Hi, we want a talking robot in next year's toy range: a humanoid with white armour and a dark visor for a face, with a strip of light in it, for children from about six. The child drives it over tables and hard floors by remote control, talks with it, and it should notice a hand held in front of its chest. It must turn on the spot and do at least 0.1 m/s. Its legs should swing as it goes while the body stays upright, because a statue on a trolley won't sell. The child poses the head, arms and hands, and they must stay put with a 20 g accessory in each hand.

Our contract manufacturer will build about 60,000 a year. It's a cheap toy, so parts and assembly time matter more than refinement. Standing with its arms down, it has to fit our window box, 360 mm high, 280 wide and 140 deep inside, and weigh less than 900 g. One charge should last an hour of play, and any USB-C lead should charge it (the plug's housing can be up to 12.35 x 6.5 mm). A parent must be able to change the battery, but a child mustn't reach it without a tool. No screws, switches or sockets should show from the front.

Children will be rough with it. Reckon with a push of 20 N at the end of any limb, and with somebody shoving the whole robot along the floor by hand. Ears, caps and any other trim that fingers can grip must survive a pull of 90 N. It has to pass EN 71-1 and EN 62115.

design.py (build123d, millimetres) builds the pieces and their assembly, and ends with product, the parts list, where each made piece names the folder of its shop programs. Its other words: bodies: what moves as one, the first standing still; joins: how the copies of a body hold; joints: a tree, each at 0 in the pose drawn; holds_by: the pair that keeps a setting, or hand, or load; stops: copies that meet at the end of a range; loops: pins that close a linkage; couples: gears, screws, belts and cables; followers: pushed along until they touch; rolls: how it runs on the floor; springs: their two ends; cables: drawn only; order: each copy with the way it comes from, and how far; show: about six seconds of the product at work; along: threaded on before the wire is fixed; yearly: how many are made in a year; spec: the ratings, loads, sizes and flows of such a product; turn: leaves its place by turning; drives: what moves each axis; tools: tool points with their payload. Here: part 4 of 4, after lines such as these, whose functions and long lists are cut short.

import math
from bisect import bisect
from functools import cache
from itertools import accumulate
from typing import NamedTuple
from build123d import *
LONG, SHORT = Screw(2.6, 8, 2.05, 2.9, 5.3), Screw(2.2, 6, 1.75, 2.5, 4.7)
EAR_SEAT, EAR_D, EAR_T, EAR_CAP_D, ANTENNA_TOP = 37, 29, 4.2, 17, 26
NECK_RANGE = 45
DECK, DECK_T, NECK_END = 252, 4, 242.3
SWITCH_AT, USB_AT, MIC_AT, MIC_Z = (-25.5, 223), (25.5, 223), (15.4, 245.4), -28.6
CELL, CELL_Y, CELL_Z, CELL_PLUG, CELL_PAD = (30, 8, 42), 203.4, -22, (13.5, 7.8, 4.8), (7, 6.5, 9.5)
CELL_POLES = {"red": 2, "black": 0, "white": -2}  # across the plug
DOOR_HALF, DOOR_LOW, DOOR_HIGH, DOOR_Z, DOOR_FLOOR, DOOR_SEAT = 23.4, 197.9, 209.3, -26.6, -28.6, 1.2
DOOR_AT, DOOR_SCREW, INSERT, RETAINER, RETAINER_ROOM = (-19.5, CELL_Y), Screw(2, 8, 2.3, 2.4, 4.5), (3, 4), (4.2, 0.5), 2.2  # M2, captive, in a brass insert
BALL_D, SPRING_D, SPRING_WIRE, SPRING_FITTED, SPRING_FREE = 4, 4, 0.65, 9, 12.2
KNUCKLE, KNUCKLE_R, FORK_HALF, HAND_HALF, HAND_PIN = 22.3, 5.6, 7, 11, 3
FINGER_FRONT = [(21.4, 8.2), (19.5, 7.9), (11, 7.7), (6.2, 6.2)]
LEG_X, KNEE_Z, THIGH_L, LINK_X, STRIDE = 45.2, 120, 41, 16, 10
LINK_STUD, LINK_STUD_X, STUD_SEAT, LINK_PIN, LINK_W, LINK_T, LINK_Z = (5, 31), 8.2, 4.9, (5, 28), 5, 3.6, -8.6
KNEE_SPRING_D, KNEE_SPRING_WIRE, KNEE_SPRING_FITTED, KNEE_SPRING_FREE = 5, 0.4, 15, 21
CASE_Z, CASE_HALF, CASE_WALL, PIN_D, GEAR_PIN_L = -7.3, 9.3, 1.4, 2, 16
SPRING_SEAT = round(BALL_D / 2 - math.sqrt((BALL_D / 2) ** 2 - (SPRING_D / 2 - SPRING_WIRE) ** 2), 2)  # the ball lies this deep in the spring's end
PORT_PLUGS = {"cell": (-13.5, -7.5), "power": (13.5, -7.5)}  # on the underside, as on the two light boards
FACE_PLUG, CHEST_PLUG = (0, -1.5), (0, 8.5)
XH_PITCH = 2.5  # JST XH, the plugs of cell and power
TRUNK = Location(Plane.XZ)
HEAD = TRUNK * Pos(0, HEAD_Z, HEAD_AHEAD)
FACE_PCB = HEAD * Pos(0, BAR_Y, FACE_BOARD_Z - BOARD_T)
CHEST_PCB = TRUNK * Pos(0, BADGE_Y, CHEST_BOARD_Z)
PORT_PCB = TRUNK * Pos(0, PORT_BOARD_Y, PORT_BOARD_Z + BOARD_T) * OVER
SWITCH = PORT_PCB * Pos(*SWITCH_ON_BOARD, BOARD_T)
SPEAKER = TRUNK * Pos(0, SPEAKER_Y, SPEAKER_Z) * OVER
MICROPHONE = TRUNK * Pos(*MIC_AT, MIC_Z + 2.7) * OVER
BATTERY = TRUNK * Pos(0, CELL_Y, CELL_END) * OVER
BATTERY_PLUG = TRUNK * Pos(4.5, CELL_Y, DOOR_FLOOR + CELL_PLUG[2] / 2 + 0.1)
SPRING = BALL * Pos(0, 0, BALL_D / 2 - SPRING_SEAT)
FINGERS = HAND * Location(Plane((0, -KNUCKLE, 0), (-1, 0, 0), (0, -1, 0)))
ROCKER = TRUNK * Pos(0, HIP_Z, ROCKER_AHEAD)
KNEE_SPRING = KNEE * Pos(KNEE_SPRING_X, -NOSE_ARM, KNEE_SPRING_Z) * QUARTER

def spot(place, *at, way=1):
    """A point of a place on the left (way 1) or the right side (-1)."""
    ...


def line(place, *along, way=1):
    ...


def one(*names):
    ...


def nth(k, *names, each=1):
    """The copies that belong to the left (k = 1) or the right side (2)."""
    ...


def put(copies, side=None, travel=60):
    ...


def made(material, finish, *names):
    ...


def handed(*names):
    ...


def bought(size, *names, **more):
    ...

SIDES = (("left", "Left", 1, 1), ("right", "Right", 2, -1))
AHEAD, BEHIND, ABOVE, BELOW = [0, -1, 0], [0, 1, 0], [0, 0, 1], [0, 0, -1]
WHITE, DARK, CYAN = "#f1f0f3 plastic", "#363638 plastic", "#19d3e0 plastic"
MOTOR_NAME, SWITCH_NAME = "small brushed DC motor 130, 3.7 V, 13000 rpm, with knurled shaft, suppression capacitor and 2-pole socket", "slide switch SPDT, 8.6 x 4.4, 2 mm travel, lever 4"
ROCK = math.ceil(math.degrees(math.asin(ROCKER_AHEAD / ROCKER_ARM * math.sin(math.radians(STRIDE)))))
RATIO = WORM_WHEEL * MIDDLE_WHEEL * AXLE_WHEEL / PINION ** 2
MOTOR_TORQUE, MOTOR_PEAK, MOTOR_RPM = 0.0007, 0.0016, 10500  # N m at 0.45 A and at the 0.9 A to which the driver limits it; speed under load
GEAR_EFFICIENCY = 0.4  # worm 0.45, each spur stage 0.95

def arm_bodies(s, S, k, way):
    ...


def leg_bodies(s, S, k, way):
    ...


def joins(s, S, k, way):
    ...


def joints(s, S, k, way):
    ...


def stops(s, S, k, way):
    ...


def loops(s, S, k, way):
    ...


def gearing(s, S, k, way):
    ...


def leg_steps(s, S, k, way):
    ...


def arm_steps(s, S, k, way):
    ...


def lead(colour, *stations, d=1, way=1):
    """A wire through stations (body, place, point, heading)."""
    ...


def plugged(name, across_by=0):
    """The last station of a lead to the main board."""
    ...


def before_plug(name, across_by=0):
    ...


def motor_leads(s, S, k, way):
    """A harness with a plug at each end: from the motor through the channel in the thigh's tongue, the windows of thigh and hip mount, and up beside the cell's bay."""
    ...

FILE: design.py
def trunk_leads():
    ahead, back, up, down = (0, 0, 1), (0, 0, -1), (0, 1, 0), (0, -1, 0)
    pairs = [lead(colour, *stations) for colour, n in (("red", 1), ("black", -1)) for stations in (
        [*(("trunk", PORT_PCB, (PORT_PLUGS["power"][0] + n * XH_PITCH / 2, PORT_PLUGS["power"][1], z), back) for z in (0, -8)),
         ("trunk", TRUNK, (6, 223 + n, -5), (1, 0, 0.1)), before_plug("power", -n * XH_PITCH / 2), plugged("power", -n * XH_PITCH / 2)],
        [("trunk", SPEAKER, (1.6 * n, -13.5, -4.3), down), ("trunk", TRUNK, (-1.6 * n, 212, -19), ahead), ("trunk", TRUNK, (-14, 214 + n, -6), (-1, 0.2, 0.5)), before_plug("speaker", -n), plugged("speaker", -n)],
        [("trunk", MICROPHONE, (1.27 * n, 0, -0.2), back), ("trunk", TRUNK, (MIC_AT[0] - n, MIC_AT[1] - 1, -19), (0, -0.3, 1)), ("trunk", TRUNK, (0, 235 + n, -9), (-1, 0, 0.2)), before_plug("microphone", -n / 2), plugged("microphone", -n / 2)])]
    (x, y), left, half = PORT_PLUGS["cell"], (1, 0, 0), CELL_PLUG[0] / 2 - 0.5
    cell = [lead(colour, *stations) for colour, n in CELL_POLES.items() for stations in (
        [("trunk", BATTERY, (6, n, CELL[2]), ahead), ("trunk", BATTERY_PLUG, (-half, n, 0), left)],
        [("trunk", BATTERY_PLUG, (half, n, 0), left), ("trunk", TRUNK, (16.2, CELL_Y + n, DOOR_Z + 1.2), left), ("trunk", TRUNK, (19.8, CELL_Y + n, DOOR_Z + 5), ahead),
         ("trunk", TRUNK, (19.5 - n / 2, 212, -9), up), *(("trunk", PORT_PCB, (x + n * XH_PITCH / 2, y, z), ahead) for z in (-8, 0))])]
    face = [lead(colour, ("head", FACE_PCB, (FACE_PLUG[0] + n, FACE_PLUG[1], -0.8), down), ("head", HEAD, (n, -10, 12), (0, -1, -1)), ("head", TRUNK, (n, 268, 0), down), ("head", TRUNK, (n, NECK_END, 0), down),
                 ("trunk", TRUNK, (9, 235 + n, -3), (1, 0, 0)), before_plug("face", -n), plugged("face", -n), d=0.8) for colour, n in (("red", 1), ("black", 0), ("yellow", -1))]
    chest = [lead("grey", ("trunk", CHEST_PCB, (CHEST_PLUG[0] + n, CHEST_PLUG[1], -0.8), up), ("trunk", TRUNK, (8 + n, 236, 20), (0.6, 1, 0)), ("trunk", TRUNK, (16 + n, 244, 13), back),
                  ("trunk", TRUNK, (21.5, 240, n - 2), (1, -0.6, 0)), before_plug("chest", n), plugged("chest", n), d=0.8) for n in range(-2, 3)]
    return [*pairs, *cell, *face, *chest]


def sided(each):
    return [entry for side in SIDES for entry in each(*side)]


product = {
    "name": "Humanoid toy robot with visor face",
    "yearly": 60000,
    "pieces": {
        **made("ABS", WHITE, "Chest front", "Chest rear", "Pelvis front", "Pelvis rear", "Battery door", "Shoulder hub", "Elbow link",
               *handed("armour front", "armour rear", "forearm front", "forearm rear", "thigh outer", "thigh inner", "shin outer", "shin inner")),
        **made("ABS", DARK, "Head front", "Head rear", "Ear cap", "Collar", "Waist front", "Waist rear", "Thumb", "Wheel", "Idler",
               *handed("shoulder patch", "hand back", "palm", "fingers", "knee pad", "sole")),
        **made("ABS", "#8b8b8e plastic", "Neck", "Ankle disc"),
        **made("ABS", "#d3d3d6 plastic", "Bezel"),
        **made("ABS", CYAN, "Ankle ring"),
        **made("TPU", CYAN, "Ear ring"),
        **made("PC", "#060607 plastic", "Visor"),
        **made("ABS", "black plastic", "Sensor baffle"),
        **made("PC", "#232325 plastic", "Badge"),  # dyed with a black that passes infrared
        **made("PC", CYAN, "Light bar", "Chest lens"),
        **made("acetal (POM)", "#e9e7df plastic", "Click wheel", "Detent cage", "Leg link", "Hip sleeve", "Worm", "Middle gear", "Clutch"),
        **made("acetal (POM)", DARK, "Hip mount", "Gear case", "Gear case lid"),
        **made("PA6", "#e6dfc8 plastic", "Worm gear", "Axle gear"),
        **made("PA6", WHITE, "Hip rocker"),
        **made("TPE", "black rubber", "Tyre"),
        **made("cold-heading steel C10C", "zinc steel", "Axle", "Knuckle pin", "Link stud"),
        **made("bolt steel 23MnB4", "zinc steel", "Hip pin"),
        **made("stainless steel 304", "stainless steel", "Detent spring", "Knee spring"),
        **made("FR4", "green", "Main board", "Port board", "Chest board", "Face board"),
        **bought(f"TAPPING {LONG.d}x{LONG.long}", "Chest screw", "Pelvis screw", "Head screw", "Armour screw", "Forearm screw", "Thigh screw", "Shin screw", "Sole screw", "Drive screw"),
        **bought(f"TAPPING {SHORT.d}x{SHORT.long}", "Board screw", "Hand screw", "Ankle screw", "Lid screw", "Bezel screw"),
        **bought(f"ISO7045 M{DOOR_SCREW.d}x{DOOR_SCREW.long}", "Door screw"), **bought(f"INSERT M{DOOR_SCREW.d}x{INSERT[1]}", "Door insert"),
        **bought("retaining washer for M{} screws, {} x {}".format(DOOR_SCREW.d, *RETAINER), "Door screw retainer", material="PA6", finish="white plastic", grams=0.01,  # it grips the thread behind the door
                 threads=[{"male": False, "d": DOOR_SCREW.d, "pitch": 0.4, "from": [0, 0, 0], "to": [0, 0, -RETAINER[1]]}]),
        **bought(f"ISO2338 {PIN_D}x{GEAR_PIN_L}", "Gear pin", "Idler pin"), **bought(f"ISO2338 {LINK_PIN[0]}x{LINK_PIN[1]}", "Link pin"),
        **bought(f"BALL {BALL_D}", "Detent ball"),
        **bought("ORING 10x2", "Neck ring"), **bought("ORING 9x2", "Shoulder ring"), **bought("ORING 8x1.5", "Wrist ring"), **bought("ORING 6x1.5", "Elbow ring"),
        **bought(f"ORING {HAND_PIN}x1.5", "Knuckle ring", "Thumb ring"),
        **bought(MOTOR_NAME, "Motor", material="steel", finish="zinc steel", grams=16.6),
        **bought(MOTOR_NAME, "Motor shaft", material="steel", finish="steel", grams=0.27),
        **bought(SWITCH_NAME, "Switch", material="steel", finish="zinc steel", grams=0.37),
        **bought(SWITCH_NAME, "Switch lever", material="acetal (POM)", finish="black plastic", grams=0.02),
        **bought("upright USB-C receptacle GT-USB-7051, 16 contacts, 7.5 high, 5 V 3 A", "USB socket", material="stainless steel", finish="stainless steel", grams=0.6),
        **bought("lithium pouch cell 803040 with protection board and thermistor, 3.7 V, 1 Ah, 3 A discharge, 8 x 30 x 42", "Cell", material="cell in aluminium foil", finish="aluminium", grams=20),
        **bought("inline plug and socket, 3 poles, 2 mm pitch, 3 A, on AWG 22", "Cell plug", material="PA6", finish="white plastic", grams=0.5),
        **bought("self-adhesive foam pad {} x {} x {}".format(*CELL_PAD), "Cell pad", material="foam", finish="black foam", grams=0.03),
        **bought("film-cone loudspeaker 36 mm, 8 ohm, 0.5 W", "Speaker", material="zinc steel", finish="zinc steel", grams=9),
        **bought("electret microphone 6 mm with solder pads, -42 dB", "Microphone", material="aluminium", finish="aluminium", grams=0.2)},
    "bodies": {
        "trunk": one("Chest front"),
        "head": one("Head front", "Head rear", "Bezel", "Visor", "Light bar", "Face board", "Neck", "Collar", "Neck ring") + nth(1, "Ear ring", "Ear cap", "Bezel screw", "Board screw", each=2) + nth(1, "Head screw", each=4),
        "switch lever": one("Switch lever"),
        "rocker": one("Hip rocker"),
        **{name: held for side in SIDES for name, held in (arm_bodies(*side) | leg_bodies(*side)).items()}},
    "joins": [["Speaker-1", "Chest rear-1", "glue"], ["Microphone-1", "Chest rear-1", "glue"], ["Cell pad-1", "Battery door-1", "glue"], ["Door insert-1", "Chest rear-1", "press"],
              ["Switch-1", "Port board-1", "solder"], ["USB socket-1", "Port board-1", "solder"], *sided(joins)],
    "joints": [{"name": "neck", "type": "hinge", "on": "trunk", "moves": "head", "at": [0, 0, DECK], "axis": ABOVE, "range": [-NECK_RANGE, NECK_RANGE], "holds_by": one("Neck ring", "Chest front")},
               {"name": "power", "type": "slide", "on": "trunk", "moves": "switch lever", "at": spot(SWITCH, 0, 0, 4.5), "axis": line(SWITCH, 1, 0, 0), "range": [0, 2]},
               {"name": "rocker", "type": "hinge", "on": "trunk", "moves": "rocker", "at": spot(ROCKER), "axis": AHEAD, "range": [-ROCK, ROCK]},  # the hips' stops end it, at 4.8 degrees
               *sided(joints)],
    "stops": [*({"joint": "neck", "at": at, "between": one("Neck", "Chest front")} for at in (-NECK_RANGE, NECK_RANGE)), *sided(stops)],
    "loops": sided(loops),
    "couples": sided(gearing),
    "followers": [{"joint": f"{s} detent", "between": nth(k, "Detent ball", "Click wheel"), "toward": -1} for s, S, k, way in SIDES],
    "springs": [{"copy": f"Detent spring-{k}", "from": [f"{s} detent", spot(SPRING, way=way)], "to": ["trunk", spot(SPRING, 0, 0, SPRING_FITTED + SPRING_SEAT, way=way)]} for s, S, k, way in SIDES]
    + [{"copy": f"Knee spring-{k}", "from": [f"{s} shin", spot(KNEE_SPRING, way=way)], "to": [f"{s} thigh", spot(KNEE_SPRING, 0, 0, KNEE_SPRING_FITTED, way=way)]} for s, S, k, way in SIDES],
    "rolls": {"along": AHEAD, "wheels": [[f"{s} {joint}", f"{tread}-{k}"] for s, S, k, way in SIDES for joint, tread in (("wheel", "Tyre"), ("idler", "Idler"))]},
    "drives": [{"joint": f"{s} wheel", "by": nth(k, "Motor", "Motor shaft"), "rated": round(MOTOR_TORQUE * RATIO * GEAR_EFFICIENCY, 3), "peak": round(MOTOR_PEAK * RATIO * GEAR_EFFICIENCY, 3),
                "speed": round(6 * MOTOR_RPM / RATIO)} for s, S, k, way in SIDES],
    "tools": [{"on": f"{S} fingers-1", "at": spot(FINGERS, 0, *FINGER_FRONT[2], way=way), "payload_kg": 0.02} for s, S, k, way in SIDES],
    # VBUS 5 V, 0.3 A: USB-C socket to the charger (port board), which works only while the robot is switched off.
    # VBAT 3.7 V, 1 Ah: cell, three leads with its thermistor, through the plug behind the door to the port board.
    # VSYS 3.7 V, 0.8 A in play, 1.5 A at the drives' rated load, 2.9 A peak: VBAT through a resettable fuse of 2 A and the slide switch's MOSFET, which cuts all drives; two leads to the main board. Its plugs bear 3 A.
    # +3V3, 0.45 A: a regulator on the main board, behind a boost converter that holds 4 V down to 2.2 V of VSYS, for controller, microphone and chest board. The controller reads VSYS through a divider.
    # Each motor: a bridge of the DRV8411 on VSYS, limited to 0.9 A, two leads down its leg. The bridges sleep until the controller wakes them; it reads their current, and stops a jammed drive.
    # Speaker: PAM8302 on VSYS, two leads.  Microphone: preamplifier to an analogue input, two leads.
    # Face lights: VSYS, three cores through the neck.  Chest lights and gesture sensor (an infrared sender and a 38 kHz receiver): +3V3, a flat cable of five cores.
    # Every harness is wired pin 1 to pin 1, and its red lead is on pin 1.
    "cables": [*sided(motor_leads), *trunk_leads()],  # drawn taut and without the keyed plugs in which they end at the boards
    # Every harness comes with its plugs on. A motor's is passed through hip mount and thigh and laid in the tongue's channel before the thigh is closed, and plugged to the motor before the shin is;
    # the face's passes the neck's bore, the cell's the window beside its bay. All are plugged in before the back goes on. The trunk is built face down in a nest.
    # Gears, axles and the pivots of hips and knees are greased. The clutches and the rubber rings of neck, arms and hands hold by friction, and go in dry.
    "order": [
        *sided(leg_steps), *sided(arm_steps),
        *({"group": f"{s} ear", "steps": [put(nth(k, "Ear ring")), put(nth(k, "Ear cap"), [way, 0, 0], 15)]} for s, S, k, way in SIDES),
        {"group": "legs", "steps": [put("Hip sleeve-1"), put("Hip rocker-1", AHEAD, 20), put("@left leg", [1, 0, 0], 30), put("@right leg", [-1, 0, 0], 30)]},
        {"group": "collared neck", "steps": [put("Neck-1"), put("Collar-1", BELOW, 25), put("Neck ring-1", BELOW, 15)]},
        {"group": "head", "steps": [put("Head front-1"), put("Light bar-1", AHEAD, 15), put("Visor-1", AHEAD, 15), put("Bezel-1", AHEAD, 15), put(nth(1, "Bezel screw", each=2), BEHIND, 40),
                                    put("Face board-1", BEHIND, 40), put(nth(1, "Board screw", each=2), BEHIND, 40), put("@left ear", BEHIND, 30), put("@right ear", BEHIND, 30),
                                    put("@collared neck", BEHIND, 30), put("Head rear-1", BEHIND, 40), put(nth(1, "Head screw", each=4), BEHIND)]},
        {"group": "door", "steps": [put("Battery door-1"), put("Cell pad-1", AHEAD, 15)]},
        {"group": "switched board", "steps": [put("Port board-1"), put("USB socket-1", BEHIND, 15), put(one("Switch", "Switch lever"), BEHIND, 15)]},
        {"group": "back", "steps": [put("Chest rear-1"), put("Door insert-1", BEHIND, 20), put("Waist rear-1", AHEAD), put(one("Speaker", "Microphone"), AHEAD), put("@switched board", AHEAD), put(nth(3, "Board screw", each=2), AHEAD)]},
        put("Chest front-1"), put("Waist front-1", BEHIND), put("Badge-1", BEHIND), put("Sensor baffle-1", BEHIND), put("Chest lens-1", BEHIND), put("Chest board-1", BEHIND), put(nth(2, "Board screw", each=2), BEHIND),
        put("Main board-1", BEHIND), put(nth(4, "Board screw", each=2), BEHIND), put(nth(1, "Detent spring", each=2), BEHIND), put(nth(1, "Detent ball", each=2), BEHIND), put(nth(1, "Detent cage", each=2), BEHIND),
        put("Pelvis front-1", AHEAD), put("@legs", BEHIND, 120), put("@left arm", BEHIND), put("@right arm", BEHIND), put("@head", BEHIND),
        put("@back", BEHIND), put(nth(1, "Chest screw", each=6), BEHIND), put("Pelvis rear-1", BEHIND), put(nth(1, "Pelvis screw", each=4), BEHIND),
        put("Cell-1", BEHIND), put("Cell plug-1", BEHIND, 20), put("Door screw retainer-1", BEHIND, 20),
        put("@door", BEHIND, 20) | {"turn": {"at": spot(TRUNK, DOOR_HALF, CELL_Y, DOOR_Z - 4.5), "axis": BELOW, "angle": 20}}, put("Door screw-1", BEHIND, 20)],
    "show": [{"move": {"power": 2}, "light": True, "seconds": 0.4},
             {"move": {"roll": 80, "left hip": STRIDE, "left swing": -30, "right swing": 45, "right elbow": 45}, "seconds": 1},
             {"move": {"roll": 160, "left hip": -STRIDE, "left swing": 45, "right swing": -30, "left elbow": 45, "right elbow": 0}, "seconds": 1},
             {"move": {"left hip": 0, "neck": 35, "left swing": 135, "left spread": 30, "left wrist": 70, "left fingers": 30, "right swing": 0}, "seconds": 1.3},
             {"move": {"neck": -35, "left spread": 0, "left fingers": 0, "left thumb": 30, "right swing": 75, "right spread": 35, "right elbow": 60, "right wrist": -70, "right fingers": 30, "right thumb": 30}, "seconds": 1.3},
             {"move": {"roll": 0, "neck": 0, **{f"{s} {joint}": 0 for s, *_ in SIDES for joint in ("swing", "spread", "elbow", "wrist", "fingers", "thumb")}}, "seconds": 1.3}],
    "spec": {"size": [242, 120, 320], "grams": 750, "volts": 3.7, "watts": 3, "run_hours": 1,
             "loads": [{"on": "Ear ring-1", "newtons": 90, "way": ABOVE, "at": spot(HEAD, EAR_SEAT + 1.3, ANTENNA_TOP - 2, 0)}]},
}
